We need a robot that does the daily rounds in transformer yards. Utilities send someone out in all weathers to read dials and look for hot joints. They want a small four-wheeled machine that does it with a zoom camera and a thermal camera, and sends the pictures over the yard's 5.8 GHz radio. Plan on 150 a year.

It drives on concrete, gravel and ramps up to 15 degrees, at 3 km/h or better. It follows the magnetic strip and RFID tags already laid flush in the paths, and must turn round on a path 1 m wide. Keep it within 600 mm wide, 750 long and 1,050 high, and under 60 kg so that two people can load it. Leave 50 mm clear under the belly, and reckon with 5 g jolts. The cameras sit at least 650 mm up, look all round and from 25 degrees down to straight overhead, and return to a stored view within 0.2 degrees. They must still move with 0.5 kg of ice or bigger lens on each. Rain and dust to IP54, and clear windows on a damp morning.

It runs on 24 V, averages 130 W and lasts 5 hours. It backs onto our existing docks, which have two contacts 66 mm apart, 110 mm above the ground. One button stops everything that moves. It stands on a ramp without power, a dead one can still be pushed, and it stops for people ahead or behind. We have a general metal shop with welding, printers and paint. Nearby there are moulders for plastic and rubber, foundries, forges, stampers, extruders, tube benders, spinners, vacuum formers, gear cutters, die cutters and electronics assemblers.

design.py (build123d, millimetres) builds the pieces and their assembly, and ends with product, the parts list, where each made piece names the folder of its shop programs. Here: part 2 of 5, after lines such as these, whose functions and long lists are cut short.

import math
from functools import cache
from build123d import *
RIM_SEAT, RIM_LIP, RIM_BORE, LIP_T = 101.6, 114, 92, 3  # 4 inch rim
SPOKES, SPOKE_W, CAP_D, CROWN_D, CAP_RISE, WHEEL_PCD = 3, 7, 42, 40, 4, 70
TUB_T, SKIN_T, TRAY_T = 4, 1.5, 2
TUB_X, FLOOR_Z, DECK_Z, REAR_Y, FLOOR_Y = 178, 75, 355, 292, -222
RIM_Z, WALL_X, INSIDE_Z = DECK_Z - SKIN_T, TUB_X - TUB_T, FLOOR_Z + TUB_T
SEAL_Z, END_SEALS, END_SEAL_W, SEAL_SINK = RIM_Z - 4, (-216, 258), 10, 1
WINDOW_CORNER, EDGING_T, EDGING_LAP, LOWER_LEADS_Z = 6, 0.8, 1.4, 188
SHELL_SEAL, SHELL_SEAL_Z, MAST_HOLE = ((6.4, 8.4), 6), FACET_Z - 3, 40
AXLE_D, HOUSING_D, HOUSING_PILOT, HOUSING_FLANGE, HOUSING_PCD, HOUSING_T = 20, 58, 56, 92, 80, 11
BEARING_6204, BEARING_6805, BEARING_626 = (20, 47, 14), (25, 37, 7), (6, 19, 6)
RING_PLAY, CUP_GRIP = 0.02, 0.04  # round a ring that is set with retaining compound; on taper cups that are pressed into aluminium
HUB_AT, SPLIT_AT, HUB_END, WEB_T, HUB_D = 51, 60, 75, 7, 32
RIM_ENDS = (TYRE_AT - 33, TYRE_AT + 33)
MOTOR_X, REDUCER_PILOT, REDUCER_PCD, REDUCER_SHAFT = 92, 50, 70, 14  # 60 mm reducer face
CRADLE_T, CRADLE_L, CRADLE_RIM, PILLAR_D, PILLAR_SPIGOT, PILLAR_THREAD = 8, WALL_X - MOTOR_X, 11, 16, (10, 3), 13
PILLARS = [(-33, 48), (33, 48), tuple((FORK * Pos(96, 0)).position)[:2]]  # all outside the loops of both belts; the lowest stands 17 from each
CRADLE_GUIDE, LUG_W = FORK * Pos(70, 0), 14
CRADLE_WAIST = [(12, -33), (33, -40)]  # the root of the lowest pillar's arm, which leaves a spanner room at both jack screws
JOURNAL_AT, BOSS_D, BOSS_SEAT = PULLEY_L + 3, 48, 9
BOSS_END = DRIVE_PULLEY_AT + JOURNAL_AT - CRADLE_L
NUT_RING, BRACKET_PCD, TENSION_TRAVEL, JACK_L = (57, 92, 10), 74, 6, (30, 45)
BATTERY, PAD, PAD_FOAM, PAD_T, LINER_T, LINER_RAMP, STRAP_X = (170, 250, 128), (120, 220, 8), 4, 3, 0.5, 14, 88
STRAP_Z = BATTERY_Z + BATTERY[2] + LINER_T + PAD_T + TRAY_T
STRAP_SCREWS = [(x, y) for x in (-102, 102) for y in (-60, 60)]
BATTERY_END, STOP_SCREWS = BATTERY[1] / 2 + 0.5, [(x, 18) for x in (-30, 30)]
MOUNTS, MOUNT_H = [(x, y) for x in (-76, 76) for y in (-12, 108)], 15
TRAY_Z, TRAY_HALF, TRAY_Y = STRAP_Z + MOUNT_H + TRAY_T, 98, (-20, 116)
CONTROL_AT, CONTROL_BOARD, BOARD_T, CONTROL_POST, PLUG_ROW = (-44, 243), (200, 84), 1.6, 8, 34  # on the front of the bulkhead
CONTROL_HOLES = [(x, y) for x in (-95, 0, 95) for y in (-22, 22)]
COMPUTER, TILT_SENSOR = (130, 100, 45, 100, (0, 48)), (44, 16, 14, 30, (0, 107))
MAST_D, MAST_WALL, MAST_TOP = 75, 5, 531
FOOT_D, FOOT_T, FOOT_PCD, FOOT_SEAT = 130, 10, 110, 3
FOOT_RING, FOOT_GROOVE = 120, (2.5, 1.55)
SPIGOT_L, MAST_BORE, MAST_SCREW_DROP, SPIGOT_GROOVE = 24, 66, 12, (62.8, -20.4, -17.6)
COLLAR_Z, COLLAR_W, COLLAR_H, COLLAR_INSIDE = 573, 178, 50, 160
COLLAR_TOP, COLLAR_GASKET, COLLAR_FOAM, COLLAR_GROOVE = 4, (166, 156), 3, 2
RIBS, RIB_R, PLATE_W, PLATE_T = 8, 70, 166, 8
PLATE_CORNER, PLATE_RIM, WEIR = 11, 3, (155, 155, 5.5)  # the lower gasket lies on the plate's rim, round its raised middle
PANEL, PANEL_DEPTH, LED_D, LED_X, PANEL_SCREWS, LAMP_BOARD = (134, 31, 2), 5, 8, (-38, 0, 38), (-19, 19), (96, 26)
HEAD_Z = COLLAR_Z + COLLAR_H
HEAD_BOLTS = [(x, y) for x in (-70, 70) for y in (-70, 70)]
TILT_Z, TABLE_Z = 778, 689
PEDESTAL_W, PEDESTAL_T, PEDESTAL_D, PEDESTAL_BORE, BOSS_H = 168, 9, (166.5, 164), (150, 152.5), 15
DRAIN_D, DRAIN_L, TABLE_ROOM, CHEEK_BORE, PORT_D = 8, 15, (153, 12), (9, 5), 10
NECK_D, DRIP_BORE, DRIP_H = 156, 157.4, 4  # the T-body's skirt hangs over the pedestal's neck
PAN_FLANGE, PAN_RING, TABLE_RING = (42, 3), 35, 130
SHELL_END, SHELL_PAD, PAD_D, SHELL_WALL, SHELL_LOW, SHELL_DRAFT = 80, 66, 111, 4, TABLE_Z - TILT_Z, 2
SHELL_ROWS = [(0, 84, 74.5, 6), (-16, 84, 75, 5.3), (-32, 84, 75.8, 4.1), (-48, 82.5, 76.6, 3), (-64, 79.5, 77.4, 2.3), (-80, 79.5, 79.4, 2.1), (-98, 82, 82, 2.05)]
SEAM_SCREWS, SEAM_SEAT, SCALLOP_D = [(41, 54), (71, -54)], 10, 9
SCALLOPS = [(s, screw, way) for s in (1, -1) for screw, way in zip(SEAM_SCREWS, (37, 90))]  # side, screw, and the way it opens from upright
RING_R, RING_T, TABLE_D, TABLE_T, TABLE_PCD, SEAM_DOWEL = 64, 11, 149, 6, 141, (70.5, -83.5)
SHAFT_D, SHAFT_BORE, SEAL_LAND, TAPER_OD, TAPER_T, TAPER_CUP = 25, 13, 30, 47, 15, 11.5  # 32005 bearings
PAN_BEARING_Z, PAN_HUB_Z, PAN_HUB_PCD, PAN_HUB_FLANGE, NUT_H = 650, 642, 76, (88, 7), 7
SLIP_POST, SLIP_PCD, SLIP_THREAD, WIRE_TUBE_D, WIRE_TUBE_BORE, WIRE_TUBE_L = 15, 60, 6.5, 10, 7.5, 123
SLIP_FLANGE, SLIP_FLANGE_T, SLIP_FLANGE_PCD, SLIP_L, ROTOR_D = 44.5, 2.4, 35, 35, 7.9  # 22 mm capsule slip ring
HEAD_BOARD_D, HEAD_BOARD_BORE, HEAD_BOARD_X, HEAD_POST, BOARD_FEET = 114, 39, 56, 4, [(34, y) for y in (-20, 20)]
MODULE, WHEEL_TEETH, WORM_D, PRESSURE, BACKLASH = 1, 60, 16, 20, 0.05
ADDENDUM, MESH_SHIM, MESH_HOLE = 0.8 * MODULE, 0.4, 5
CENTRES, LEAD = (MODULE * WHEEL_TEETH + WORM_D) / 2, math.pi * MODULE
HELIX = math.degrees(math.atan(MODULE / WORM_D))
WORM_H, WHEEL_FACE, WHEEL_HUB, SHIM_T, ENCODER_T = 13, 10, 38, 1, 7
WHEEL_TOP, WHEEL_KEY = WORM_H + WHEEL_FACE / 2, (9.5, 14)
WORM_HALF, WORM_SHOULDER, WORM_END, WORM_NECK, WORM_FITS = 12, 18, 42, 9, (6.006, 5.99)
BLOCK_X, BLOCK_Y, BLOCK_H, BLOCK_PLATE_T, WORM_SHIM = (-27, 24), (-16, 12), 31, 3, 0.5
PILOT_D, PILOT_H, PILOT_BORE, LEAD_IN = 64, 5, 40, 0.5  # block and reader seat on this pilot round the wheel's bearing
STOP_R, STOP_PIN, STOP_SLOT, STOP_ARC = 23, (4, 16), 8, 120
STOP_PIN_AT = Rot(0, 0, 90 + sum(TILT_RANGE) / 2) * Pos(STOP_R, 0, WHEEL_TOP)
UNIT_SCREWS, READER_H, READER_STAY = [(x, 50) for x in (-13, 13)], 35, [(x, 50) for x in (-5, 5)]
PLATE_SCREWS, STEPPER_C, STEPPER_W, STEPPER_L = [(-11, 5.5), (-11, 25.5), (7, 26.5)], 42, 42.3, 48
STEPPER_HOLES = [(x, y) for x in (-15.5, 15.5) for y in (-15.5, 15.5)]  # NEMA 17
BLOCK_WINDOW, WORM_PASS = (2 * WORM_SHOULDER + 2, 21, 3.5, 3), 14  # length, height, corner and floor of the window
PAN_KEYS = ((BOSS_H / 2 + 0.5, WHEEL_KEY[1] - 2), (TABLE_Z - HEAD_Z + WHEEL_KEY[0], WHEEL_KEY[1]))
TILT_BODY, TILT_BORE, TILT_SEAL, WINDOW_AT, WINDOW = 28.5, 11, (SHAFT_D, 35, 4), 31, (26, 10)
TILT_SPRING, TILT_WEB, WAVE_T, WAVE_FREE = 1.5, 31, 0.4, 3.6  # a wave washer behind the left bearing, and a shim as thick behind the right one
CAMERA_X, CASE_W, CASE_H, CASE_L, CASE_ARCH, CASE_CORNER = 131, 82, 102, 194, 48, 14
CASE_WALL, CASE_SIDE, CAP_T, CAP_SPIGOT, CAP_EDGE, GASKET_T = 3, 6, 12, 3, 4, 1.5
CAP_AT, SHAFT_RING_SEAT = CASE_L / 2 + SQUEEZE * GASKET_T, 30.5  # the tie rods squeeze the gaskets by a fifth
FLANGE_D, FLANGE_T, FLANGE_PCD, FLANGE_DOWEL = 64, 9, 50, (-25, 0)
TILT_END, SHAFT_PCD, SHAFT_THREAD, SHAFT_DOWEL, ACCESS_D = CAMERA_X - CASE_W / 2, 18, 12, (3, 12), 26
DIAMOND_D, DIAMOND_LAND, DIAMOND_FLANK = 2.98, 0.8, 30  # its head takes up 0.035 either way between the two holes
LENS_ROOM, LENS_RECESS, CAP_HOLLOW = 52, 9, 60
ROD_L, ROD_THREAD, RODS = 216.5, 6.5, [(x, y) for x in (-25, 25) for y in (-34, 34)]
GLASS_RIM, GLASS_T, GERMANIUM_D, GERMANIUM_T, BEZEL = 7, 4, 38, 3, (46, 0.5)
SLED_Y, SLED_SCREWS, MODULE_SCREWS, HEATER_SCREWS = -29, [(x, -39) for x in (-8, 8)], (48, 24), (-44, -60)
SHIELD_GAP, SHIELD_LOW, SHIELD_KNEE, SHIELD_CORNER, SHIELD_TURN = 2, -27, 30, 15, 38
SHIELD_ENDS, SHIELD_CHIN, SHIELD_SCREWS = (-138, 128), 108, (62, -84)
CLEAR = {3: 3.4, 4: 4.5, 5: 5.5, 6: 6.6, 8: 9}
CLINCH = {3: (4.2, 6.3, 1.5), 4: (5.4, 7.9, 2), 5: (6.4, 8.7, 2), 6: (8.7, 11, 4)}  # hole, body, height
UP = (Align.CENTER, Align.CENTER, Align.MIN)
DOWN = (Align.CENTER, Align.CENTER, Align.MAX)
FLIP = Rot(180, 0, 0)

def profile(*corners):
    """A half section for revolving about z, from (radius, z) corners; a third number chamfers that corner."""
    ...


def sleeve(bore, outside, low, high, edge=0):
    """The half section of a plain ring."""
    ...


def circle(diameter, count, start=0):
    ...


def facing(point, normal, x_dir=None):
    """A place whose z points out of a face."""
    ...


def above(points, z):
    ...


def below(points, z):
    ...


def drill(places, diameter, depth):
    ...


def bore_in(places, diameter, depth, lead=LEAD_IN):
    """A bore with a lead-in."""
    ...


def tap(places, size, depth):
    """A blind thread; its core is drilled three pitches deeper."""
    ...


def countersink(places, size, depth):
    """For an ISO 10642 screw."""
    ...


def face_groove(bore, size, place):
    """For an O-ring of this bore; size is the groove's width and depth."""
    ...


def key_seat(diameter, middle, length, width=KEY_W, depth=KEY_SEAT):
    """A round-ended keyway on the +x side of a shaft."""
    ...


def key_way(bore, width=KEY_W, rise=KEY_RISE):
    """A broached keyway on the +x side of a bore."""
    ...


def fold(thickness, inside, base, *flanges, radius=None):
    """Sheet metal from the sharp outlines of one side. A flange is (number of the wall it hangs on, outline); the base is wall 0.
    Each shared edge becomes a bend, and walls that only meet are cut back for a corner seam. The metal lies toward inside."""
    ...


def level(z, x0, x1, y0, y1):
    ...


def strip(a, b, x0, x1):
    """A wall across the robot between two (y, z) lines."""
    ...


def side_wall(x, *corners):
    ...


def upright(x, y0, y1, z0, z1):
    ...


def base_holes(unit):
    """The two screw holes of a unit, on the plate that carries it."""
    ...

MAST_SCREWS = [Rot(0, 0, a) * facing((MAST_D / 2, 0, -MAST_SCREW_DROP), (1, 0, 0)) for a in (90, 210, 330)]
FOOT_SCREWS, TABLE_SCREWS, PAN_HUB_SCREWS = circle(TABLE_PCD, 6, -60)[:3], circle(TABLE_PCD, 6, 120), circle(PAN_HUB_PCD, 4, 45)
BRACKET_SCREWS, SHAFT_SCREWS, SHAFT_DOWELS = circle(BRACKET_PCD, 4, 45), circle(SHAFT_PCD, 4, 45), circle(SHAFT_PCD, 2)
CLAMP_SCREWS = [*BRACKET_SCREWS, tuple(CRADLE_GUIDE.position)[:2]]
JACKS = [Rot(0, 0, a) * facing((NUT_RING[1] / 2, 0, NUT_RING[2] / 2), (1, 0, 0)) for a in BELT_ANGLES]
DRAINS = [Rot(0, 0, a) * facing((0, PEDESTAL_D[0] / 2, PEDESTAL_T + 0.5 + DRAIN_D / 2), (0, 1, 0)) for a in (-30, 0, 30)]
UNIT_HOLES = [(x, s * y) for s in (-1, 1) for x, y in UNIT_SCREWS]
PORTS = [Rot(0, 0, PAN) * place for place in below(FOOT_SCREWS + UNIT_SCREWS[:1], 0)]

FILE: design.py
def make_wheel_hub():
    """The inner half of the split rim, keyed to the axle."""
    back = RIM_ENDS[0]
    with BuildPart() as hub:
        revolve(profile((AXLE_D / 2, HUB_AT, 0.5), (RIM_BORE / 2, HUB_AT), (RIM_BORE / 2, back, 1), (RIM_LIP / 2, back, 0.8), (RIM_LIP / 2, back + LIP_T, 0.5), (RIM_SEAT / 2, back + LIP_T),
                        (RIM_SEAT / 2, SPLIT_AT, 1), (HUB_D / 2 - 0.03, SPLIT_AT), (HUB_D / 2 - 0.03, HUB_END, 0.8), (AXLE_D / 2, HUB_END)), Axis.Z)
        key_way(AXLE_D)
        drill(above(circle(WHEEL_PCD, SPOKES, 60), SPLIT_AT), 8, SPLIT_AT - HUB_AT)
    return hub.part


def rim_pockets():
    """The three fields between the spokes."""
    with BuildSketch() as pockets:
        Circle(RIM_BORE / 2)
        Circle(CAP_D / 2, mode=Mode.SUBTRACT)
        with PolarLocations(RIM_BORE / 4, SPOKES):
            Rectangle(RIM_BORE / 2 + 4, SPOKE_W, mode=Mode.SUBTRACT)
        fillet(pockets.vertices(), 5)
    return pockets.sketch


def rim_blank():
    """As turned, without the crown of its cap."""
    face = RIM_ENDS[1]
    with BuildPart() as blank:
        revolve(profile((HUB_D / 2, SPLIT_AT, 0.5), (RIM_SEAT / 2, SPLIT_AT, 1), (RIM_SEAT / 2, face - LIP_T), (RIM_LIP / 2, face - LIP_T, 0.5), (RIM_LIP / 2, face, 1),
                        (0, face), (0, face - LIP_T), (HUB_D / 2 - 1, face - LIP_T), (HUB_D / 2 - 1, HUB_END + 1), (HUB_D / 2, HUB_END + 1)), Axis.Z)
    return blank.part


def make_wheel_rim():
    face = RIM_ENDS[1]
    with BuildPart() as rim:
        add(rim_blank())
        add(Pos(0, 0, face - 1) * make_lens(CROWN_D, 1, CAP_RISE))
        extrude(Pos(0, 0, SPLIT_AT + WEB_T) * rim_pockets(), amount=face, dir=(0, 0, 1), mode=Mode.SUBTRACT)
        drill(below(circle(WHEEL_PCD, SPOKES, 60), SPLIT_AT), CLEAR[8], WEB_T)
    return rim.part


def cradle_outline():
    with BuildSketch() as outline:
        Polygon(CRADLE_WAIST[0], PILLARS[2], CRADLE_WAIST[1], PILLARS[1], PILLARS[0], (PILLARS[0][0], CRADLE_WAIST[0][1]), align=None)
        offset(amount=CRADLE_RIM)
        fillet([outline.vertices().sort_by_distance(corner)[0] for corner in CRADLE_WAIST], 15)
    return outline.sketch


def make_motor_bracket():
    """The inner plate of the drive's cradle; the reducer bears on z = 0."""
    with BuildPart() as bracket:
        extrude(cradle_outline(), amount=CRADLE_T)
        bore_in([FLIP], REDUCER_PILOT + 0.02, CRADLE_T)  # reducer's pilot, H7
        countersink(above(circle(REDUCER_PCD, 4, 45), CRADLE_T), 5, CRADLE_T)
        bore_in(above(PILLARS, CRADLE_T), *PILLAR_SPIGOT)
        countersink(below(PILLARS, 0), 6, CRADLE_T)
    return bracket.part


def make_cradle_pillar():
    length, r, spigot, out = CRADLE_L - 2 * CRADLE_T, PILLAR_D / 2, PILLAR_SPIGOT[0] / 2 - 0.015, PILLAR_SPIGOT[1] - 0.5
    with BuildPart() as pillar:
        revolve(profile((0, -out), (spigot, -out, 0.3), (spigot, 0), (r, 0, 0.3), (r, length, 0.3), (spigot, length), (spigot, length + out, 0.3), (0, length + out)), Axis.Z)
        tap([Pos(0, 0, length + out), Pos(0, 0, -out) * FLIP], 6, PILLAR_THREAD)
    return pillar.part


def guide_slot():
    with BuildSketch() as slot:
        with Locations(CRADLE_GUIDE):
            SlotCenterToCenter(TENSION_TRAVEL, CLEAR[6])
    return slot.sketch


def make_bearing_plate():
    """The outer plate of the cradle, with the pulley's second bearing. z = 0 slides on the tub's wall to tighten the belts; the slot on the fifth screw keeps it from turning."""
    with BuildPart() as plate:
        extrude(cradle_outline(), amount=-CRADLE_T)
        revolve(profile((0, BOSS_END), (BOSS_D / 2, BOSS_END, 0.5), (BOSS_D / 2, 0), (0, 0)), Axis.Z)
        bore_in(below([(0, 0)], BOSS_END), BEARING_6805[1], BOSS_SEAT)  # 6805 seat, H7: the outer ring floats
        drill(above(BRACKET_SCREWS, 0), 7 + TENSION_TRAVEL, CRADLE_T)
        extrude(guide_slot(), amount=-CRADLE_T, mode=Mode.SUBTRACT)
        bore_in(below(PILLARS, -CRADLE_T), *PILLAR_SPIGOT)
        countersink(above(PILLARS, 0), 6, CRADLE_T)
    return plate.part


def nut_ring_blank():
    inside, outside, high = NUT_RING
    with BuildPart() as blank:
        with BuildSketch():
            Circle(outside / 2)
            SlotCenterPoint(CRADLE_GUIDE.position / 2, CRADLE_GUIDE.position, LUG_W)
            Circle(inside / 2, mode=Mode.SUBTRACT)
        extrude(amount=high)
    return blank.part


def make_nut_ring():
    """It clamps the bearing plate to the wall, and carries one jack screw in the line of each belt.
    The short one is reached through the bulkhead's window or the rear door, the long one through the port in the wall."""
    inside, outside, high = NUT_RING
    with BuildPart() as ring:
        add(nut_ring_blank())
        drill(above(CLAMP_SCREWS, high), 6, high)
        drill(JACKS, 5, (outside - inside) / 2 + 1)
    return ring.part


def make_battery_strap():
    """Open to the rear; it is screwed from under the floor, and slackened to slide the battery out."""
    front, top, foot = -BATTERY_END - TRAY_T, STRAP_Z - INSIDE_Z, TRAY_T
    with BuildPart() as strap:
        add(fold(TRAY_T, (0, 0, -1), level(top, -STRAP_X, STRAP_X, front, BATTERY_END),
                 *[(0, upright(s * STRAP_X, -85, 85, foot, top)) for s in (1, -1)],
                 *[(wall, level(foot, s * STRAP_X, s * (STRAP_X + 24), -85, 85)) for wall, s in ((1, 1), (2, -1))],
                 (0, strip((front, top), (front, top - 22), -50, 50))))
        drill(above(STRAP_SCREWS, foot), CLINCH[5][0], TRAY_T)
        drill(above(MOUNTS, top), CLEAR[4], TRAY_T)
    return strap.part


def make_battery_stop():
    with BuildPart() as stop:
        add(fold(TRAY_T, (0, 0, 1), level(0, -50, 50, 0, 30), (0, strip((0, 0), (0, 18), -50, 50))))
        drill(above(STOP_SCREWS, TRAY_T), CLINCH[5][0], TRAY_T)
    return stop.part


def make_battery_pad():
    with BuildPart() as pad:
        with BuildSketch():
            RectangleRounded(*PAD)
        extrude(amount=PAD_FOAM)
    return pad.part


def make_battery_liner():
    """A slick face for a pad, with a ramp at the rear that leads the pack in."""
    x, y = PAD[0] / 2, PAD[1] / 2
    with BuildPart() as liner:
        add(fold(LINER_T, (0, 0, 1), level(0, -x, x, -y, y + 1), (0, strip((y + 1, 0), (y + LINER_RAMP, 0.1 - PAD_T), -x, x))))
    return liner.part


def make_tray():
    with BuildPart() as tray:
        add(fold(TRAY_T, (0, 0, -1), level(0, -TRAY_HALF, TRAY_HALF, *TRAY_Y), *[(0, upright(s * TRAY_HALF, *TRAY_Y, -13, 0)) for s in (1, -1)]))
        drill(above(MOUNTS + base_holes(COMPUTER) + base_holes(TILT_SENSOR), 0), CLEAR[4], TRAY_T)
    return tray.part


def make_control_board():
    with BuildPart() as board:
        Box(*CONTROL_BOARD, BOARD_T, align=UP)
        drill(above(CONTROL_HOLES, BOARD_T), 3.2, BOARD_T)
    return board.part


# ---------------------------------------------------------------- mast and collar

def make_mast_foot():
    with BuildPart() as foot:
        revolve(profile((30, 0, 0.5), (FOOT_D / 2, 0, 0.5), (FOOT_D / 2, FOOT_T, 1), (MAST_D / 2 + 0.1, FOOT_T, 0.5), (MAST_D / 2 + 0.1, FOOT_SEAT), (30, FOOT_SEAT)), Axis.Z)
        drill(above(circle(FOOT_PCD, 6), FOOT_T), CLEAR[6], FOOT_T)
        revolve(sleeve(FOOT_RING + 2 - FOOT_GROOVE[0], FOOT_RING + 2 + FOOT_GROOVE[0], 0, FOOT_GROOVE[1]), Axis.Z, mode=Mode.SUBTRACT)  # O-ring 120 x 2
    return foot.part


def make_mast():
    """Its top is z = 0, and is bored for the adapter."""
    inside, low = MAST_D / 2 - MAST_WALL, DECK_Z + FOOT_SEAT - MAST_TOP
    with BuildPart() as mast:
        revolve(profile((inside, low), (MAST_D / 2, low), (MAST_D / 2, 0), (MAST_BORE / 2, 0, 0.5), (MAST_BORE / 2, -SPIGOT_L - 2), (inside, -SPIGOT_L - 2)), Axis.Z)
        countersink(MAST_SCREWS, 5, MAST_WALL + 1)
    return mast.part


def adapter_casting(stock=0):
    neck = COLLAR_Z - MAST_TOP
    with BuildSketch(Plane.XY.offset(neck)) as blade:
        Rectangle(2 * RIB_R, 7)
    with BuildPart() as ribs:
        for turn in range(0, 180, 360 // RIBS):
            extrude(Rot(0, 0, turn) * blade.sketch, amount=4 - neck, taper=1.5)
        revolve(profile((0, 4), (MAST_D / 2 - 1, 4), (RIB_R - 1, neck), (0, neck)), Axis.Z, mode=Mode.INTERSECT)
    with BuildPart() as casting:
        with BuildSketch(Plane.XY.offset(neck + PLATE_T + stock)):
            RectangleRounded(PLATE_W + 2 * stock, PLATE_W + 2 * stock, PLATE_CORNER + stock)
        extrude(amount=-PLATE_T - stock, taper=1.5 if stock else 0)
        spigot = MAST_BORE / 2 - 0.1 + stock
        revolve(profile((0, -SPIGOT_L), (spigot, -SPIGOT_L) if stock else (spigot, -SPIGOT_L, 1), (spigot + 0.3 * stock, -stock), (MAST_D / 2, -stock), (MAST_D / 2 + 1, neck), (0, neck)), Axis.Z)
        add(ribs.part)
        revolve(profile((0, -SPIGOT_L), (26, -SPIGOT_L), (24.3, neck + PLATE_T + 3), (0, neck + PLATE_T + 3)), Axis.Z, mode=Mode.SUBTRACT)
    return casting.part


def make_adapter():
    with BuildPart() as adapter:
        add(adapter_casting())
        with BuildSketch(Plane.XY.offset(COLLAR_Z - MAST_TOP + PLATE_RIM)):
            Rectangle(PLATE_W + 2, PLATE_W + 2)
            RectangleRounded(*WEIR, mode=Mode.SUBTRACT)
        extrude(amount=PLATE_T, mode=Mode.SUBTRACT)
        drill(above(HEAD_BOLTS, COLLAR_Z - MAST_TOP + PLATE_T), 6, PLATE_T)
        drill(MAST_SCREWS, 5, 14)
        revolve(sleeve(SPIGOT_GROOVE[0], MAST_BORE, *SPIGOT_GROOVE[1:]), Axis.Z, mode=Mode.SUBTRACT)  # O-ring 62 x 2
    return adapter.part


def collar_faces(depth):
    """The middles of the collar's four sides, so far in from the outside."""
    return [Rot(0, 0, a) * facing((0, depth - COLLAR_W / 2, (COLLAR_H + PLATE_T) / 2 - 3), (0, -1, 0)) for a in (0, 90, 180, 270)]


def collar_seal(play=0):
    """The outline of the gaskets on and under the collar, or with play of their seats."""
    outside, inside = COLLAR_GASKET
    with BuildSketch() as ring:
        RectangleRounded(outside + 2 * play, outside + 2 * play, 11 + play)
        RectangleRounded(inside - 2 * play, inside - 2 * play, 6 - play, mode=Mode.SUBTRACT)
    return ring.sketch


def make_collar_gasket():
    with BuildPart() as gasket:
        extrude(collar_seal(), amount=COLLAR_FOAM)
    return gasket.part


def collar_room():
    """The inside: it narrows to a ledge over the lower gasket, and a column stays round each head bolt."""
    ledge = (COLLAR_INSIDE - COLLAR_GASKET[1]) / 2
    with BuildPart() as room:
        with Locations((0, 0, PLATE_T)):
            Box(COLLAR_INSIDE, COLLAR_INSIDE, COLLAR_H - COLLAR_TOP - PLATE_T, align=UP)
        chamfer(room.edges().group_by(Axis.Z)[0], ledge)
        with BuildSketch():
            with Locations(*[(x * 1.1, y * 1.1) for x, y in HEAD_BOLTS]):
                RectangleRounded(34, 34, 8)
        extrude(amount=COLLAR_H, mode=Mode.SUBTRACT)
    return room.part


def make_collar():
    """It stands on its four columns, between two gaskets; its skirt hangs over the lower one."""
    with BuildPart() as collar:
        with BuildSketch():
            RectangleRounded(COLLAR_W, COLLAR_W, 4)
        extrude(amount=COLLAR_H)
        extrude(Face(collar_seal(0.5).face().outer_wire()), amount=PLATE_RIM + COLLAR_GROOVE, dir=(0, 0, 1), mode=Mode.SUBTRACT)
        extrude(Face(collar_seal().face().inner_wires()[0]), amount=PLATE_T, dir=(0, 0, 1), mode=Mode.SUBTRACT)
        add(collar_room(), mode=Mode.SUBTRACT)
        drill([Pos(0, 0, COLLAR_H)], 110, COLLAR_TOP)
        extrude(Pos(0, 0, COLLAR_H) * collar_seal(0.5), amount=-COLLAR_GROOVE, mode=Mode.SUBTRACT)
        drill(above(HEAD_BOLTS, COLLAR_H), 12.6, COLLAR_H)
        for mouth, floor in zip(collar_faces(0), collar_faces(PANEL_DEPTH)):
            with BuildSketch(Plane(mouth)):
                Rectangle(PANEL[0] + 24, PANEL[1] + 2 * PANEL_DEPTH + 1)
            with BuildSketch(Plane(floor)):
                Rectangle(PANEL[0] + 1, PANEL[1] + 1)
            loft(mode=Mode.SUBTRACT)
            drill([floor * Pos(x, 0) for x in LED_X], LED_D + 2, 5)
            drill([floor * Pos(x, 0) for x in PANEL_SCREWS], CLEAR[3], 5)
    return collar.part


def make_lamp_panel():
    with BuildPart() as panel:
        with BuildSketch():
            RectangleRounded(*PANEL[:2], 1.5)
        extrude(amount=PANEL[2])
        drill(below([(x, 0) for x in LED_X], 0), LED_D + 0.3, PANEL[2])
        drill(below([(x, 0) for x in PANEL_SCREWS], 0), CLEAR[3], PANEL[2])
    return panel.part


def make_lamp_board():
    with BuildPart() as board:
        Box(*LAMP_BOARD, BOARD_T, align=UP)
        drill(below([(x, 0) for x in PANEL_SCREWS], 0), 3.2, BOARD_T)
        drill(below([(x + dx, 0) for x in LED_X for dx in (-1.27, 1.27)], 0), 0.9, BOARD_T)
    return board.part


# ---------------------------------------------------------------- pan-tilt head

def pedestal_casting(stock=0):
    top = TABLE_Z - 1 - HEAD_Z
    with BuildPart() as casting:
        with BuildSketch(Plane.XY.offset(-stock)):
            RectangleRounded(PEDESTAL_W, PEDESTAL_W, 12)
        extrude(amount=PEDESTAL_T + stock, taper=1.5)
        with BuildSketch(Plane.XZ) as cup:
            Polygon((0, 4), (PEDESTAL_D[0] / 2, 4), (PEDESTAL_D[1] / 2, top + stock), (PEDESTAL_BORE[1] / 2, top + stock), (PEDESTAL_BORE[0] / 2, PEDESTAL_T + 1),
                    (24, PEDESTAL_T + 1), (23, BOSS_H + stock), (0, BOSS_H + stock), align=None)
            fillet(cup.vertices().filter_by_position(Axis.Y, PEDESTAL_T, PEDESTAL_T + 2), 4)
        revolve(axis=Axis.Z)
    return casting.part


def make_pedestal():
    """Its cup lies outside the head's seals: spray that climbs the neck leaves by three drains, and an O-ring closes shaft and keyway.
    The screws under the turntable are reached through four plugged ports in its floor."""
    top = TABLE_Z - 1 - HEAD_Z
    with BuildPart() as pedestal:
        add(pedestal_casting())
        bore_in([Pos(0, 0, BOSS_H)], SHAFT_D, BOSS_H)
        drill([Pos(0, 0, top)], *TABLE_ROOM)
        revolve(sleeve(NECK_D, PEDESTAL_W, top - DRIP_H, top), Axis.Z, mode=Mode.SUBTRACT)
        face_groove(PAN_RING, FOOT_GROOVE, Pos(0, 0, BOSS_H))  # O-ring 35 x 2
        key_way(SHAFT_D)
        drill(below(HEAD_BOLTS, 0), CLEAR[6], PEDESTAL_T)
        tap(below(circle(SLIP_PCD, 3, 60), 0), 3, SLIP_THREAD)
        tap(PORTS, PORT_D, PEDESTAL_T + 3)  # DIN 906 M10 x 1
        drill(DRAINS, DRAIN_D, DRAIN_L)
    return pedestal.part


def make_pan_shaft():
    """z = 0 is the pedestal's underside; both ends are threaded M25 x 1.5."""
    low, high, r = -NUT_H - 2, TABLE_Z - HEAD_Z + WHEEL_TOP + ENCODER_T + NUT_H + 1, SHAFT_D / 2
    flange, over = PAN_FLANGE[0] / 2, BOSS_H + PAN_FLANGE[1]
    with BuildPart() as shaft:
        revolve(profile((SHAFT_BORE / 2, low), (r - 0.01, low, 1), (r - 0.01, BOSS_H), (flange, BOSS_H, 0.3), (flange, over, 0.5), (SEAL_LAND / 2, over),
                        (SEAL_LAND / 2, PAN_BEARING_Z - HEAD_Z, 0.5), (r, PAN_BEARING_Z - HEAD_Z), (r, high, 1), (SHAFT_BORE / 2, high)), Axis.Z)  # 32005 seats, h6: the locknut slides the upper cone
        for middle, length in PAN_KEYS:
            key_seat(SHAFT_D, middle, length)
    return shaft.part


def make_pan_hub():
    """z = 0 is the top of the turntable; its pilot stands above that for the worm unit."""
    low, seat, pilot = PAN_HUB_Z - TABLE_Z, (TAPER_OD - CUP_GRIP) / 2, PILOT_D / 2
    lower, flange, under = PAN_BEARING_Z + TAPER_T - TABLE_Z, PAN_HUB_FLANGE[0] / 2, -TABLE_T - PAN_HUB_FLANGE[1]
    with BuildPart() as hub:
        revolve(profile((seat, low, 0.5), (29, low, 0.5), (29, under), (flange, under, 0.5), (flange, -TABLE_T, 0.3), (pilot, -TABLE_T), (pilot, PILOT_H, 0.5),
                        (seat + 0.5, PILOT_H, 0.5), (seat + 0.5, 0), (seat, -1), (seat, -TAPER_T), (21, -TAPER_T), (21, lower), (seat, lower)), Axis.Z)  # 32005 cups
        drill(above(PAN_HUB_SCREWS, -TABLE_T), CLEAR[4], PAN_HUB_FLANGE[1])
    return hub.part


def turntable_blank():
    with BuildPart() as blank:
        Cylinder(TABLE_D / 2, TABLE_T, align=DOWN)
        drill([Location()], PILOT_D + 0.2, TABLE_T)
        drill(above(TABLE_SCREWS, 0), CLEAR[4], TABLE_T)
        drill(above(UNIT_HOLES, 0), MESH_HOLE, TABLE_T)
        drill(above(PAN_HUB_SCREWS + BOARD_FEET, 0), 4, TABLE_T)
    return blank.part


def make_turntable():
    with BuildPart() as table:
        add(turntable_blank())
        face_groove(TABLE_RING, FOOT_GROOVE, Location())  # O-ring 130 x 2
        face_groove(PILOT_D, FOOT_GROOVE, Pos(0, 0, -TABLE_T) * FLIP)  # O-ring 64 x 2, round the hub's pilot
    return table.part


def shell_body(wall):
    """Half the T-body, on the +x side of its seam: a barrel above the tilt axis that flows into the column below it."""
    lean, quarters = math.tan(math.radians(SHELL_DRAFT)), []
    for z, length, width, full in SHELL_ROWS:
        length, width = length - wall, width - wall
        turns = [math.radians(a) for a in range(0, 91, 9)]
        reach = [(math.sin(t) ** full + abs(math.cos(t)) ** full) ** (-1 / full) for t in turns]
        points = [(length * r * math.sin(t), (width - lean * length * r * math.sin(t)) * r * math.cos(t), z) for t, r in zip(turns, reach)]
        quarters.append(Edge.make_spline(points, [Vector(1, -lean).normalized() * 12, Vector(0, -12)], parameters=list(range(len(points))), scale=False))
    sections = [Wire([q, q.mirror(Plane.XZ), Edge.make_line(q.mirror(Plane.XZ) @ 0, q @ 0)]) for q in quarters]
    rim = quarters[0]
    with BuildPart() as body:
        add(Solid.make_loft(sections))
        revolve(Face(Wire([rim, Edge.make_line(rim @ 1, (0, 0, 0)), Edge.make_line((0, 0, 0), rim @ 0)])), Axis.X, 180)
    return body.part


def seam_places(x, sides=(1, -1)):
    return [facing((x, s * y, z), (1, 0, 0)) for s in sides for y, z in SEAM_SCREWS]


def shell_core(stock=0):
    """The room inside one half, and the opening in its foot. With stock, the faces that are machined stand proud."""
    with BuildPart() as room:
        add(shell_body(SHELL_WALL))
        split(bisect_by=Plane.YZ.offset(SHELL_PAD + 2), keep=Keep.BOTTOM)
        split(bisect_by=Plane((0, 0, SHELL_LOW + RING_T), z_dir=(-math.tan(math.radians(SHELL_DRAFT)), 0, 1)))
        with Locations(*seam_places(0)):  # walls round the screw scallops
            Cone(SCALLOP_D / 2 + 3.6, SCALLOP_D / 2 + 6, SHELL_END, align=UP, mode=Mode.SUBTRACT)
        with Locations(facing((SHELL_PAD - stock, 0, 0), (1, 0, 0))):  # the pad that carries the worm unit
            Cone(PAD_D / 2, PAD_D / 2 + 1, 6, align=UP, mode=Mode.SUBTRACT)
            add(Solid.revolve(profile((0, 0), (0, -PILOT_H), (PILOT_D / 2 + stock, -PILOT_H), (PILOT_D / 2 + 1.2 * stock, 0)), 360, Axis.Z), mode=Mode.SUBTRACT)
        with Locations((0, 0, SHELL_LOW + RING_T + 3)):
            Cylinder(RING_R, RING_T + 20, align=DOWN)
        split(bisect_by=Plane.YZ)
    return room.part


def shell_outside(stock=0):
    with BuildPart() as outside:
        add(shell_body(0))
        drill([facing((SHELL_END + stock + 10, 0, 0), (1, 0, 0))], 140, 10)  # the cheek
        split(bisect_by=Plane((0, 0, SHELL_LOW - DRIP_H - 2 * stock), z_dir=(-0.012 * stock, 0, 1)))
        for s, (y, z), outward in SCALLOPS:
            with BuildSketch(Plane.YZ.offset(SEAM_SEAT)):
                with Locations(Pos(s * y, z) * Rot(0, 0, 90 - s * outward) * Pos(6, 0)):
                    SlotCenterToCenter(12, SCALLOP_D)
            extrude(amount=SHELL_END - SEAM_SEAT + 3, taper=-1, mode=Mode.SUBTRACT)
    return outside.part


def stop_slot():
    """The way of the tilt wheel's stop pin, seen along the tilt axis with y up."""
    with BuildSketch() as slot:
        SlotArc(Edge.make_circle(STOP_R, start_angle=90 - STOP_ARC / 2, end_angle=90 + STOP_ARC / 2), STOP_SLOT)
    return slot.sketch

def make_head_shell():
    """One half of the T-body; the other is the same piece turned half round. Each is drawn down on the turntable's O-ring by three screws, once the seam is closed.
    The head is unplugged and changed as a unit. On the bench its left half comes off after the zoom camera, which a dowel and a diamond pin put back as it was.
    The seam is closed with liquid gasket, which is left out"""
    pad, end = facing((SHELL_PAD, 0, 0), (-1, 0, 0)), facing((SHELL_END, 0, 0), (1, 0, 0))
    with BuildPart() as shell:
        add(shell_outside())
        add(shell_core(), mode=Mode.SUBTRACT)
        drill(below([(0, 0)], SHELL_LOW - DRIP_H), DRIP_BORE, DRIP_H)
        drill([pad * Pos(0, 0, PILOT_H)], PILOT_BORE, PILOT_H)
        extrude(Plane.YZ.offset(SHELL_PAD) * stop_slot(), amount=PILOT_H, dir=(-1, 0, 0), mode=Mode.SUBTRACT)
        bore_in([pad], BEARING_6805[1], BEARING_6805[2] + TILT_SPRING, 0.4)  # 6805 seat, H7
        drill([pad], TILT_WEB, SHELL_END - SHELL_PAD)
        bore_in([end], *TILT_SEAL[1:])  # shaft seal 25 x 35
        drill([end * Pos(y, z) for z, y in UNIT_HOLES], MESH_HOLE, SHELL_END - SHELL_PAD)
        drill([end * Pos(y, z) for z, y in UNIT_HOLES], *CHEEK_BORE)
        drill(seam_places(SEAM_SEAT, [-1]), CLEAR[4], SEAM_SEAT)
        drill(seam_places(SEAM_SEAT, [1]), 4, SEAM_SEAT)
        bore_in([facing((0, s * SEAM_DOWEL[0], SEAM_DOWEL[1]), (-1, 0, 0)) for s in (1, -1)], 4, 8, 0.3)
        tap(below(FOOT_SCREWS, SHELL_LOW), 4, 7)
    return shell.part


def make_tilt_shaft():
    r, body, bore, shoulder = SHAFT_D / 2, TILT_BODY / 2, TILT_BORE / 2, WHEEL_TOP + ENCODER_T - SHELL_PAD
    seat, fit, seat_end = r + 0.005, r - 0.01, SHELL_PAD + BEARING_6805[2]
    with BuildPart() as shaft:
        revolve(profile((bore, -TILT_END), (fit, -TILT_END, 0.5), (fit, -seat_end - 0.1), (seat, -seat_end), (seat, shoulder), (body, shoulder, 0.3), (body, SHELL_PAD, 0.3),
                        (seat, SHELL_PAD), (seat, seat_end), (fit, seat_end + 0.1), (fit, TILT_END, 0.5), (bore, TILT_END)), Axis.Z)  # 6805 seats, k6
        key_seat(SHAFT_D, WHEEL_KEY[0] - SHELL_PAD, WHEEL_KEY[1])
        key_seat(TILT_BODY, WINDOW_AT, *WINDOW, body)  # cable window
        tap(above(SHAFT_SCREWS, TILT_END) + below(SHAFT_SCREWS, -TILT_END), 4, SHAFT_THREAD)
        drill(above(SHAFT_DOWELS, TILT_END), SHAFT_DOWEL[0], SHAFT_DOWEL[1] / 2 + 1)
    return shaft.part


def worm_outline(stock=0):
    """The worm before its thread is cut; stock stays on the 626 seats for grinding."""
    tip, neck, (journal, end) = WORM_D / 2 + ADDENDUM, WORM_NECK / 2, [d / 2 + stock for d in WORM_FITS]
    with BuildPart() as blank:
        revolve(profile((0, -BLOCK_X[1]), (journal, -BLOCK_X[1], 0.4 + stock), (journal, -WORM_SHOULDER), (neck, -WORM_SHOULDER), (neck, -WORM_HALF), (tip, -WORM_HALF), (tip, WORM_HALF),
                        (neck, WORM_HALF), (neck, WORM_SHOULDER), (journal, WORM_SHOULDER), (journal, BLOCK_X[1]), (end, BLOCK_X[1] + 0.1), (end, WORM_END, 0.4 + stock), (0, WORM_END)), Axis.Z)  # 626 seats, k5
    return blank.part


@cache
def make_worm():
    """Single start, right hand."""
    tip, root, flank = WORM_D / 2 + ADDENDUM, WORM_D / 2 - 1.25 * MODULE, math.tan(math.radians(PRESSURE))
    groove = profile(*[(r, s * (LEAD / 4 + (r - WORM_D / 2) * flank)) for r, s in ((root, -1), (tip + 0.3, -1), (tip + 0.3, 1), (root, 1))])
    turn = Solid.sweep(groove, Wire([Edge.make_helix(LEAD, LEAD, WORM_D / 2)]), is_frenet=True)
    with BuildPart() as worm:
        add(worm_outline())
        for k in range(-5, 5):
            add(Pos(0, 0, k * LEAD) * turn, mode=Mode.SUBTRACT)
    return worm.part


@cache
def make_worm_wheel():
    pitch_r, pressure = MODULE * WHEEL_TEETH / 2, math.radians(PRESSURE)
    involute = lambda angle: math.tan(angle) - angle
    half = lambda r: math.degrees((LEAD / 2 - BACKLASH) / (2 * pitch_r) + involute(pressure) - involute(math.acos(pitch_r * math.cos(pressure) / r)))
    radii = (pitch_r - 1.25 * MODULE, pitch_r, pitch_r + ADDENDUM)
    twist = math.degrees(WHEEL_FACE * math.tan(math.radians(HELIX)) / pitch_r)
    flanks = [[Vector(r, 0, WHEEL_TOP - WHEEL_FACE).rotate(Axis.Z, 360 * k / WHEEL_TEETH + s * half(r) - twist / 2) for r in radii[::-s]] for k in range(WHEEL_TEETH) for s in (-1, 1)]
    teeth = Wire([edge for a, b in zip(flanks, flanks[1:] + flanks[:1]) for edge in (Edge.make_three_point_arc(*a), Edge.make_line(a[-1], b[0]))])
    with BuildPart() as wheel:
        add(Solid.make_loft([teeth, Pos(0, 0, WHEEL_FACE) * Rot(0, 0, twist) * teeth], ruled=True))
        revolve(profile((0, SHIM_T), (WHEEL_HUB / 2, SHIM_T, 0.5), (WHEEL_HUB / 2, WORM_H), (0, WORM_H)), Axis.Z)
        bore_in([Pos(0, 0, WHEEL_TOP), Pos(0, 0, SHIM_T) * FLIP], SHAFT_D + 0.02, WHEEL_FACE)
        drill([STOP_PIN_AT], STOP_PIN[0] - 0.02, WHEEL_FACE)
        key_way(SHAFT_D)
    return wheel.part


def block_outline():
    """The worm's axis is at y = 0, and the wheel dips in from +y."""
    with BuildSketch() as outline:
        with Locations((BLOCK_X[0], BLOCK_Y[0])):
            Rectangle(BLOCK_X[1] - BLOCK_X[0], BLOCK_Y[1] - BLOCK_Y[0], align=Align.MIN)
        with Locations((0, CENTRES)):
            Circle(PILOT_D / 2 + MESH_SHIM, mode=Mode.SUBTRACT)
    return outline.sketch


def make_worm_block():
    mouth = facing((BLOCK_X[1], 0, WORM_H), (1, 0, 0))
    with BuildPart() as block:
        extrude(block_outline(), amount=BLOCK_H)
        bore_in([mouth], BEARING_626[1] + RING_PLAY, 2 * BLOCK_X[1] + WORM_SHIM)  # 626 seats, G7: worm and bearings slide in by hand
        drill([mouth], WORM_PASS, BLOCK_X[1] - BLOCK_X[0])
        with BuildSketch(Plane((0, BLOCK_WINDOW[3], WORM_H), x_dir=(1, 0, 0), z_dir=(0, 1, 0))):
            RectangleRounded(*BLOCK_WINDOW[:3])
        extrude(amount=BLOCK_Y[1], mode=Mode.SUBTRACT)
        tap([facing((BLOCK_X[1], y, z), (1, 0, 0)) for y, z in PLATE_SCREWS], 3, 6)
        tap(below([(x, CENTRES - y) for x, y in UNIT_SCREWS], 0), 4, 8)
    return block.part


def make_motor_plate():
    """x runs toward the wheel and y up from the unit's base."""
    motor = (0, WORM_H + STEPPER_C)
    with BuildPart() as plate:
        with BuildSketch() as outline:
            Polygon((BLOCK_Y[0], 0.5), (BLOCK_Y[1], 0.5), (BLOCK_Y[1], BLOCK_H - 4), (20, BLOCK_H + 4), (20, motor[1] + 20), (-20, motor[1] + 20), (-20, BLOCK_H + 4), (BLOCK_Y[0], BLOCK_H - 1), align=None)
            fillet(outline.vertices().group_by(Axis.Y)[-1], 3)
            with Locations((0, WORM_H)):
                Circle(WORM_PASS / 2, mode=Mode.SUBTRACT)
            with Locations(*PLATE_SCREWS):
                Circle(CLEAR[3] / 2, mode=Mode.SUBTRACT)
            with Locations(motor):  # slots tighten the belt
                SlotCenterToCenter(1, 22.3, rotation=90, mode=Mode.SUBTRACT)
                with Locations(*STEPPER_HOLES):
                    SlotCenterToCenter(1, CLEAR[3], rotation=90, mode=Mode.SUBTRACT)
        extrude(amount=BLOCK_PLATE_T)
    return plate.part


def make_slip_ring_plate():
    with BuildPart() as plate:
        revolve(sleeve(WIRE_TUBE_D + 4, SLIP_PCD + 10, 0, TRAY_T), Axis.Z)
        drill(below(circle(SLIP_PCD, 3, 60), 0), CLEAR[3], TRAY_T)
        drill(below(circle(SLIP_FLANGE_PCD, 3), 0), CLINCH[5][0], TRAY_T)
    return plate.part


def make_tube_stay():
    """Its fork grips the soft wire tube, which takes the slip ring's rotor round with the head and gives to any offset."""
    with BuildPart() as stay:
        with BuildSketch() as outline:
            with Locations((0, READER_STAY[0][1] / 2 - 2)):
                RectangleRounded(19, READER_STAY[0][1] + 15, 4)
            Circle(WIRE_TUBE_D / 2 - 0.2, mode=Mode.SUBTRACT)
            Rectangle(WIRE_TUBE_D - 4, 20, align=(Align.CENTER, Align.MAX), mode=Mode.SUBTRACT)
            with Locations(*READER_STAY):
                Circle(CLEAR[3] / 2, mode=Mode.SUBTRACT)
        extrude(amount=SKIN_T)
    return stay.part


def make_head_board():
    with BuildPart() as board:
        revolve(sleeve(HEAD_BOARD_BORE, HEAD_BOARD_D, 0, BOARD_T), Axis.Z)
        drill(above(UNIT_HOLES, BOARD_T), 3.2, BOARD_T)
    return board.part


def make_board_bracket():
    """It stands on the turntable, so that every lead is plugged in before the cover goes on."""
    back, axis, heel, knee = HEAD_BOARD_X + HEAD_POST + TRAY_T, TILT_Z - TABLE_Z, 46, 27
    half = [(34, knee), (56, axis - 33), (56, axis + 20)]
    with BuildPart() as bracket:
        add(fold(TRAY_T, (0, 0, 1), level(0, 28, heel, -26, 26), (0, [(heel, -26, 0), (heel, 26, 0), (back, 34, knee), (back, -34, knee)]),
                 (1, side_wall(back, *half, *[(-y, z) for y, z in half[::-1]]))))
        drill([FLIP], PILOT_D + 2, TRAY_T)
        with BuildSketch(Plane.YZ.offset(back)):
            with Locations((0, axis + 20)):
                SlotCenterToCenter(40, PILOT_D + 4, rotation=90)
        extrude(amount=-TRAY_T, mode=Mode.SUBTRACT)
        drill(below(BOARD_FEET, 0), CLEAR[4], TRAY_T)
        drill([facing((back, y, axis + z), (1, 0, 0)) for z, y in UNIT_HOLES], CLINCH[3][0], TRAY_T)
    return bracket.part


# ---------------------------------------------------------------- cameras

def case_outline(side=0, arch=0):
    """The section of a camera housing, drawn in by so much at its flat sides and at its arches."""
    with BuildSketch() as outline:
        Rectangle(CASE_W - 2 * side, CASE_H + 2)
        for s in (1, -1):
            with BuildSketch(mode=Mode.INTERSECT):
                with Locations((0, s * (CASE_H / 2 - CASE_ARCH))):
                    Circle(CASE_ARCH - arch)
                with Locations((0, -s * CASE_H / 2)):
                    Rectangle(CASE_W + 20, CASE_H + 20)
        fillet(outline.vertices().filter_by(lambda v: abs(v.X) > 1 and abs(v.Y) > 11), CASE_CORNER - arch)
    return outline.sketch


def make_camera_flange():
    """It centres the housing on the shaft. z = 0 bears on the housing, and has a corner seat for an O-ring 25 x 2."""
    bore = SHAFT_D / 2 + 0.01
    with BuildPart() as flange:
        revolve(profile((bore, 0, SHAFT_RING_SEAT / 2 - bore), (FLANGE_D / 2, 0, 0.3), (FLANGE_D / 2, FLANGE_T, 0.5), (bore, FLANGE_T, 0.5)), Axis.Z)
        countersink(above(circle(FLANGE_PCD, 4, 45), FLANGE_T), 5, FLANGE_T)
        drill(below([FLANGE_DOWEL], 0), 4, FLANGE_T)
    return flange.part


FLANGE_FACE, ACCESS = facing((-CASE_W / 2, 0, 0), (-1, 0, 0), (0, 0, -1)), facing((CASE_W / 2, 0, 0), (1, 0, 0))


def make_camera_housing():
    """Its inner wall is bolted to the end of the tilt shaft, through a plugged hole under the sunshield.
    The left one sits on a dowel and a diamond pin; the play in the bolt holes lines the right one up with it."""
    with BuildPart() as housing:
        extrude(case_outline(), amount=CASE_L / 2, both=True)
        extrude(case_outline(CASE_SIDE, CASE_WALL), amount=CASE_L / 2, both=True, mode=Mode.SUBTRACT)
        drill([FLANGE_FACE], TILT_BORE - 1, CASE_SIDE + 1)
        drill([FLANGE_FACE * Pos(p) for p in SHAFT_SCREWS], CLEAR[4], CASE_SIDE + 1)
        drill([FLANGE_FACE * Pos(p) for p in SHAFT_DOWELS], SHAFT_DOWEL[0], CASE_SIDE + 1)
        drill([ACCESS], ACCESS_D, CASE_SIDE + 1)
        drill([FLANGE_FACE * Pos(p) for p in circle(FLANGE_PCD, 4, 45)], 5, CASE_SIDE + 1)
        drill([FLANGE_FACE * Pos(FLANGE_DOWEL)], 4, CASE_SIDE + 1)
        drill([facing((CASE_W / 2, 0, z), (1, 0, 0)) for z in SHIELD_SCREWS], 4, CASE_SIDE + 1)
    return housing.part


def cap_blank():
    """An end cap with its spigot; z = 0 bears on the gasket."""
    with BuildPart() as cap:
        extrude(case_outline(), amount=CAP_T)
        fillet(cap.edges().group_by(Axis.Z)[-1], CAP_EDGE)
        extrude(case_outline(CASE_SIDE + 0.2, CASE_WALL + 0.2), amount=-CAP_SPIGOT)
    return cap.part


def front_cap_blank():
    with BuildPart() as cap:
        add(cap_blank())
        tap(below(RODS, -CAP_SPIGOT), 4, ROD_THREAD)
        tap(below(SLED_SCREWS, -CAP_SPIGOT), 3, 7)
    return cap.part


def make_zoom_cap():
    with BuildPart() as cap:
        add(front_cap_blank())
        extrude(Pos(0, 0, CAP_T) * case_outline(GLASS_RIM, GLASS_RIM), amount=-GLASS_T, mode=Mode.SUBTRACT)
        drill([Pos(0, 0, CAP_T)], LENS_ROOM, CAP_T + CAP_SPIGOT)
    return cap.part


def make_thermal_cap():
    with BuildPart() as cap:
        add(front_cap_blank())
        drill([Pos(0, 0, CAP_T)], *BEZEL)
        drill([Pos(0, 0, CAP_T)], GERMANIUM_D + 0.3, GERMANIUM_T + 0.5)
        drill([Pos(0, 0, CAP_T)], GERMANIUM_D - 5, CAP_T)
        drill(below([(0, 0)], -CAP_SPIGOT), LENS_ROOM, LENS_RECESS)
    return cap.part


def make_rear_cap():
    with BuildPart() as cap:
        add(cap_blank())
        drill(below([(0, 0)], -CAP_SPIGOT), CAP_HOLLOW, CAP_T)
        drill(above(RODS, CAP_T), CLEAR[4], CAP_T + CAP_SPIGOT)
    return cap.part


def make_cap_gasket():
    with BuildPart() as gasket:
        extrude(case_outline(), amount=GASKET_T)
        extrude(case_outline(CASE_SIDE, CASE_WALL), amount=GASKET_T, mode=Mode.SUBTRACT)
    return gasket.part


def make_camera_sled():
    front = CAP_AT - CAP_SPIGOT
    with BuildPart() as sled:
        add(fold(TRAY_T, (0, -1, 0), strip((SLED_Y, front), (SLED_Y, -72), -19, 19), (0, level(front, -14, 14, SLED_Y - 14.5, SLED_Y))))
        drill(above(SLED_SCREWS, front), CLEAR[3], TRAY_T)
        drill([facing((0, SLED_Y, z), (0, 1, 0)) for z in MODULE_SCREWS + HEATER_SCREWS], CLEAR[3], TRAY_T)
    return sled.part


def make_left_sunshield():
    """Deep on the outer side, and cut short on the inner side to clear the flange."""
    x = CASE_W / 2 + SHIELD_GAP + SKIN_T
    with BuildPart() as shield:
        with BuildSketch(Plane.XY.offset(SHIELD_ENDS[0])):
            with BuildLine():
                skirt = Line((x, SHIELD_LOW), (x, SHIELD_KNEE))
                knee = JernArc(skirt @ 1, skirt % 1, SHIELD_CORNER, SHIELD_TURN)
                flat = PolarLine(knee @ 1, 3, direction=knee % 1)
                roof = JernArc(flat @ 1, flat % 1, (flat @ 1).X / math.cos(math.radians(SHIELD_TURN)), 180 - 2 * SHIELD_TURN)
                PolarLine(roof @ 1, 8, direction=roof % 1)
                offset(amount=SKIN_T, side=Side.LEFT)
            make_face()
        extrude(amount=SHIELD_ENDS[1] - SHIELD_ENDS[0], dir=(0, 0, 1))
        with BuildSketch(Plane.YZ):
            Polygon((SHIELD_LOW, SHIELD_CHIN), (SHIELD_KNEE - 4, SHIELD_ENDS[1]), (SHIELD_LOW, SHIELD_ENDS[1]), align=None)
        extrude(amount=CASE_W, dir=(1, 0, 0), mode=Mode.SUBTRACT)
        drill([facing((x, 0, z), (1, 0, 0)) for z in SHIELD_SCREWS], CLEAR[4], SKIN_T)
    return shield.part


def make_right_sunshield():
    with BuildPart() as shield:
        add(mirror(make_left_sunshield(), Plane.YZ, mode=Mode.PRIVATE))
    return shield.part


# ---------------------------------------------------------------- standard parts

def hexagon(flats, low, high, mode=Mode.ADD):
    with BuildSketch(Plane.XY.offset(low)) as section:
        RegularPolygon(flats / 2, 6, major_radius=False)
    extrude(section.sketch, amount=high - low, mode=mode)


@cache
def make_screw(standard, size, length):
    head, high, key = {"ISO4762": {3: (5.5, 3, 2.5), 4: (7, 4, 3), 5: (8.5, 5, 4), 6: (10, 6, 5), 8: (13, 8, 6)},
                       "ISO7380": {3: (5.7, 1.65, 2), 4: (7.6, 2.2, 2.5), 5: (9.5, 2.75, 3), 6: (10.5, 3.3, 4), 8: (14, 4.4, 5)},
                       "ISO10642": {4: (8.96, 0, 2.5), 5: (11.2, 0, 3), 6: (13.44, 0, 4)}, "ISO4026": {3: (3, 0, 1.5)}}[standard][size]
    r = size / 2
    top = {"ISO4762": [(r, 0), (head / 2, 0), (head / 2, high, 0.1 * size)],
           "ISO7380": [(r, 0), (head / 2, 0), (head / 2, 0.15 * high), (0.42 * head, 0.58 * high), (0.25 * head + 0.3, high)],
           "ISO10642": [(r, r - head / 2), (head / 2, 0)], "ISO4026": [(r, 0)]}[standard]
    with BuildPart() as screw:
        revolve(profile((0, -length), (r, -length, 0.1 * size), *top, (0, high)), Axis.Z)
        hexagon(key, high - 0.4 * size, high, Mode.SUBTRACT)
    return screw.part


@cache
def make_hexagon_bolt(size, length):
    flats, high = {4: (7, 2.8), 5: (8, 3.5), 6: (10, 4)}[size]
    with BuildPart() as bolt:
        revolve(profile((0, -length), (size / 2, -length, 0.1 * size), (size / 2, 0), (0, 0)), Axis.Z)
        hexagon(flats, 0, high)
    return bolt.part


@cache
def make_nut(size, flats, high, collar=0, dome=False):
    """A hexagon nut; collar is the height of a nylon insert or of a dome."""
    with BuildPart() as nut:
        hexagon(flats, 0, high)
        if collar:
            revolve(profile((0, high), (0.47 * flats, high), (0.47 * flats, high + collar, collar * (0.45 if dome else 0.25)), (0, high + collar)), Axis.Z)
        drill([FLIP], size, high + collar * (0.35 if dome else 1))
    return nut.part


@cache
def make_ring(bore, outside, high, edge=0):
    """Washers, shims, spacers, dowels, rods and bearing rings."""
    with BuildPart() as ring:
        revolve(sleeve(bore, outside, 0, high, edge), Axis.Z)
    return ring.part


def ball_race(bearing, outer):
    bore, outside, width = bearing
    split_at = bore + 0.32 * (outside - bore)
    return make_ring(split_at + 0.1, outside, width, 0.3) if outer else make_ring(bore, split_at, width, 0.3)


def make_taper_cup():
    """32005; the cup's back is z = 0."""
    with BuildPart() as cup:
        revolve(profile((18.75, 0), (TAPER_OD / 2, 0, 0.6), (TAPER_OD / 2, TAPER_CUP), (22.05, TAPER_CUP)), Axis.Z)
    return cup.part


def make_taper_cone():
    with BuildPart() as cone:
        revolve(profile((SHAFT_D / 2, 0), (16, 0), (16, 1.5), (19.13, 1.5), (22, TAPER_CUP), (21, 12.7), (17.5, 12.7), (17.5, TAPER_T), (SHAFT_D / 2, TAPER_T, 0.6)), Axis.Z)
    return cone.part


@cache
def make_shaft_seal(bore, outside, width):
    with BuildPart() as seal:
        revolve(profile((bore / 2, 1.5), (bore / 2 + 1.5, 1), (bore / 2 + 2, width - 2), (outside / 2 - 1.5, width - 2), (outside / 2 - 1.5, 0), (outside / 2, 0, 0.4), (outside / 2, width),
                        (bore / 2, width), (bore / 2 + 0.6, width - 1.5)), Axis.Z)
    return seal.part


def make_o_ring(bore, cord=2):
    with BuildPart() as ring:
        Torus((bore + cord) / 2, cord / 2)
    return ring.part


def make_circlip():
    with BuildPart() as clip:
        revolve(sleeve(42, 49.5, 0, 1.75), Axis.Z, 335)
    return clip.part


@cache
def make_diamond_pin():
    """Its head bears on two lands across the line to the round dowel, which is x, and is relieved along that line."""
    length = SHAFT_DOWEL[1]
    tip = math.sqrt(DIAMOND_D**2 - DIAMOND_LAND**2) / 2 + DIAMOND_LAND / 2 / math.tan(math.radians(DIAMOND_FLANK))
    waist = tip * math.tan(math.radians(DIAMOND_FLANK))
    with BuildPart() as pin:
        revolve(sleeve(0, DIAMOND_D, 0, length, 0.3), Axis.Z)
        with BuildSketch(Plane.XY.offset(length / 2)):
            Circle(DIAMOND_D)
            Polygon((0, tip), (-waist, 0), (0, -tip), (waist, 0), align=None, mode=Mode.SUBTRACT)
        extrude(amount=length / 2, mode=Mode.SUBTRACT)
    return pin.part


def make_key(width, length):
    with BuildPart() as key:
        with BuildSketch(Plane.YZ):
            SlotOverall(length, width, rotation=90)
        extrude(amount=width)
    return key.part


@cache
def make_clinch_nut(size):
    hole, body, high = CLINCH[size]
    with BuildPart() as nut:
        revolve(profile((size / 2, -0.9), (hole / 2, -0.9), (hole / 2, 0), (body / 2, 0), (body / 2, high), (size / 2, high)), Axis.Z)
    return nut.part


def make_locknut():
    with BuildPart() as nut:
        revolve(profile((SHAFT_D / 2, 0), (16, 0), (19, 1.5), (19, NUT_H), (SHAFT_D / 2, NUT_H)), Axis.Z)
        with PolarLocations(19, 4, 45):
            Box(4, 5, NUT_H, align=UP, mode=Mode.SUBTRACT)
    return nut.part


def make_standoff():
    with BuildPart() as post:
        hexagon(5.5, 0, SLIP_POST)
        Cylinder(1.5, 6, align=DOWN)
        drill([Pos(0, 0, SLIP_POST)], 3, 7)
    return post.part


def make_tie_rod():
    with BuildPart() as rod:
        Cylinder(2, ROD_L, align=DOWN)
    return rod.part


def make_grommet(hole, bore, panel):
    r = hole / 2
    with BuildPart() as grommet:
        revolve(profile((bore / 2, 1.5), (r + 1.5, 1.5, 0.7), (r + 1.5, 0), (r, 0), (r, -panel), (r + 0.8, -panel), (r, -panel - 1.5), (bore / 2, -panel - 1.5)), Axis.Z)
    return grommet.part


def make_edging(width, height):
    """Grommet strip round a window of the bulkhead."""
    with BuildPart() as edging:
        with BuildSketch(Plane.XY.offset(EDGING_T), Plane.XY.offset(-TRAY_T)):
            RectangleRounded(width + 2 * EDGING_LAP, height + 2 * EDGING_LAP, WINDOW_CORNER + EDGING_LAP)
        extrude(amount=-EDGING_T)
        with BuildSketch():
            RectangleRounded(width, height, WINDOW_CORNER)
        extrude(amount=-TRAY_T)
        with BuildSketch():
            RectangleRounded(width - 2 * EDGING_T, height - 2 * EDGING_T, WINDOW_CORNER - EDGING_T)
        extrude(amount=TRAY_T + EDGING_T, both=True, mode=Mode.SUBTRACT)
    return edging.part


def make_shell_seal():
    """Tape 10 thick along the tub's side, which the skirt wedges down to two thirds. It is drawn nearly as squeezed"""
    (top, foot), high = SHELL_SEAL
    with BuildPart() as seal:
        with BuildSketch(Plane.XZ):
            Polygon((0, -high / 2), (foot, -high / 2), (top, high / 2), (0, high / 2), align=None)
        extrude(amount=(END_SEALS[1] + END_SEAL_W - END_SEALS[0]) / 2, both=True)
    return seal.part


def make_mesh_shim():
    with BuildPart() as shim:
        revolve(Rot(0, 0, -120) * sleeve(PILOT_D, PILOT_D + 2 * MESH_SHIM, 0, PILOT_H - 1), Axis.Z, 60)
    return shim.part


def make_screw_plug():
    """DIN 906; its taper is left out"""
    with BuildPart() as plug:
        revolve(sleeve(0, PORT_D, -8, 0, 0.6), Axis.Z)
        hexagon(5, -4, 0, Mode.SUBTRACT)
    return plug.part


def make_drain_valve():
    with BuildPart() as valve:
        Cylinder(PORT_D / 2, TUB_T, align=DOWN)
        hexagon(14, 0, 5)
        drill([Pos(0, 0, 5), Pos(0, 0, -TUB_T) * FLIP], 5, 4)
    return valve.part


def make_wave_washer():
    """Three waves, drawn at its working height; free, it stands WAVE_FREE high."""
    wave, turns = (TILT_SPRING - WAVE_T) / 2, [math.radians(a) for a in range(0, 360, 10)]
    rims = [Edge.make_spline([(d / 2 * math.cos(a), d / 2 * math.sin(a), wave + wave * math.cos(3 * a)) for a in turns], periodic=True) for d in (TILT_WEB, BEARING_6805[1] - 0.4)]
    with BuildPart() as washer:
        extrude(Face.make_surface_from_curves(*rims), amount=WAVE_T, dir=(0, 0, 1))
    return washer.part
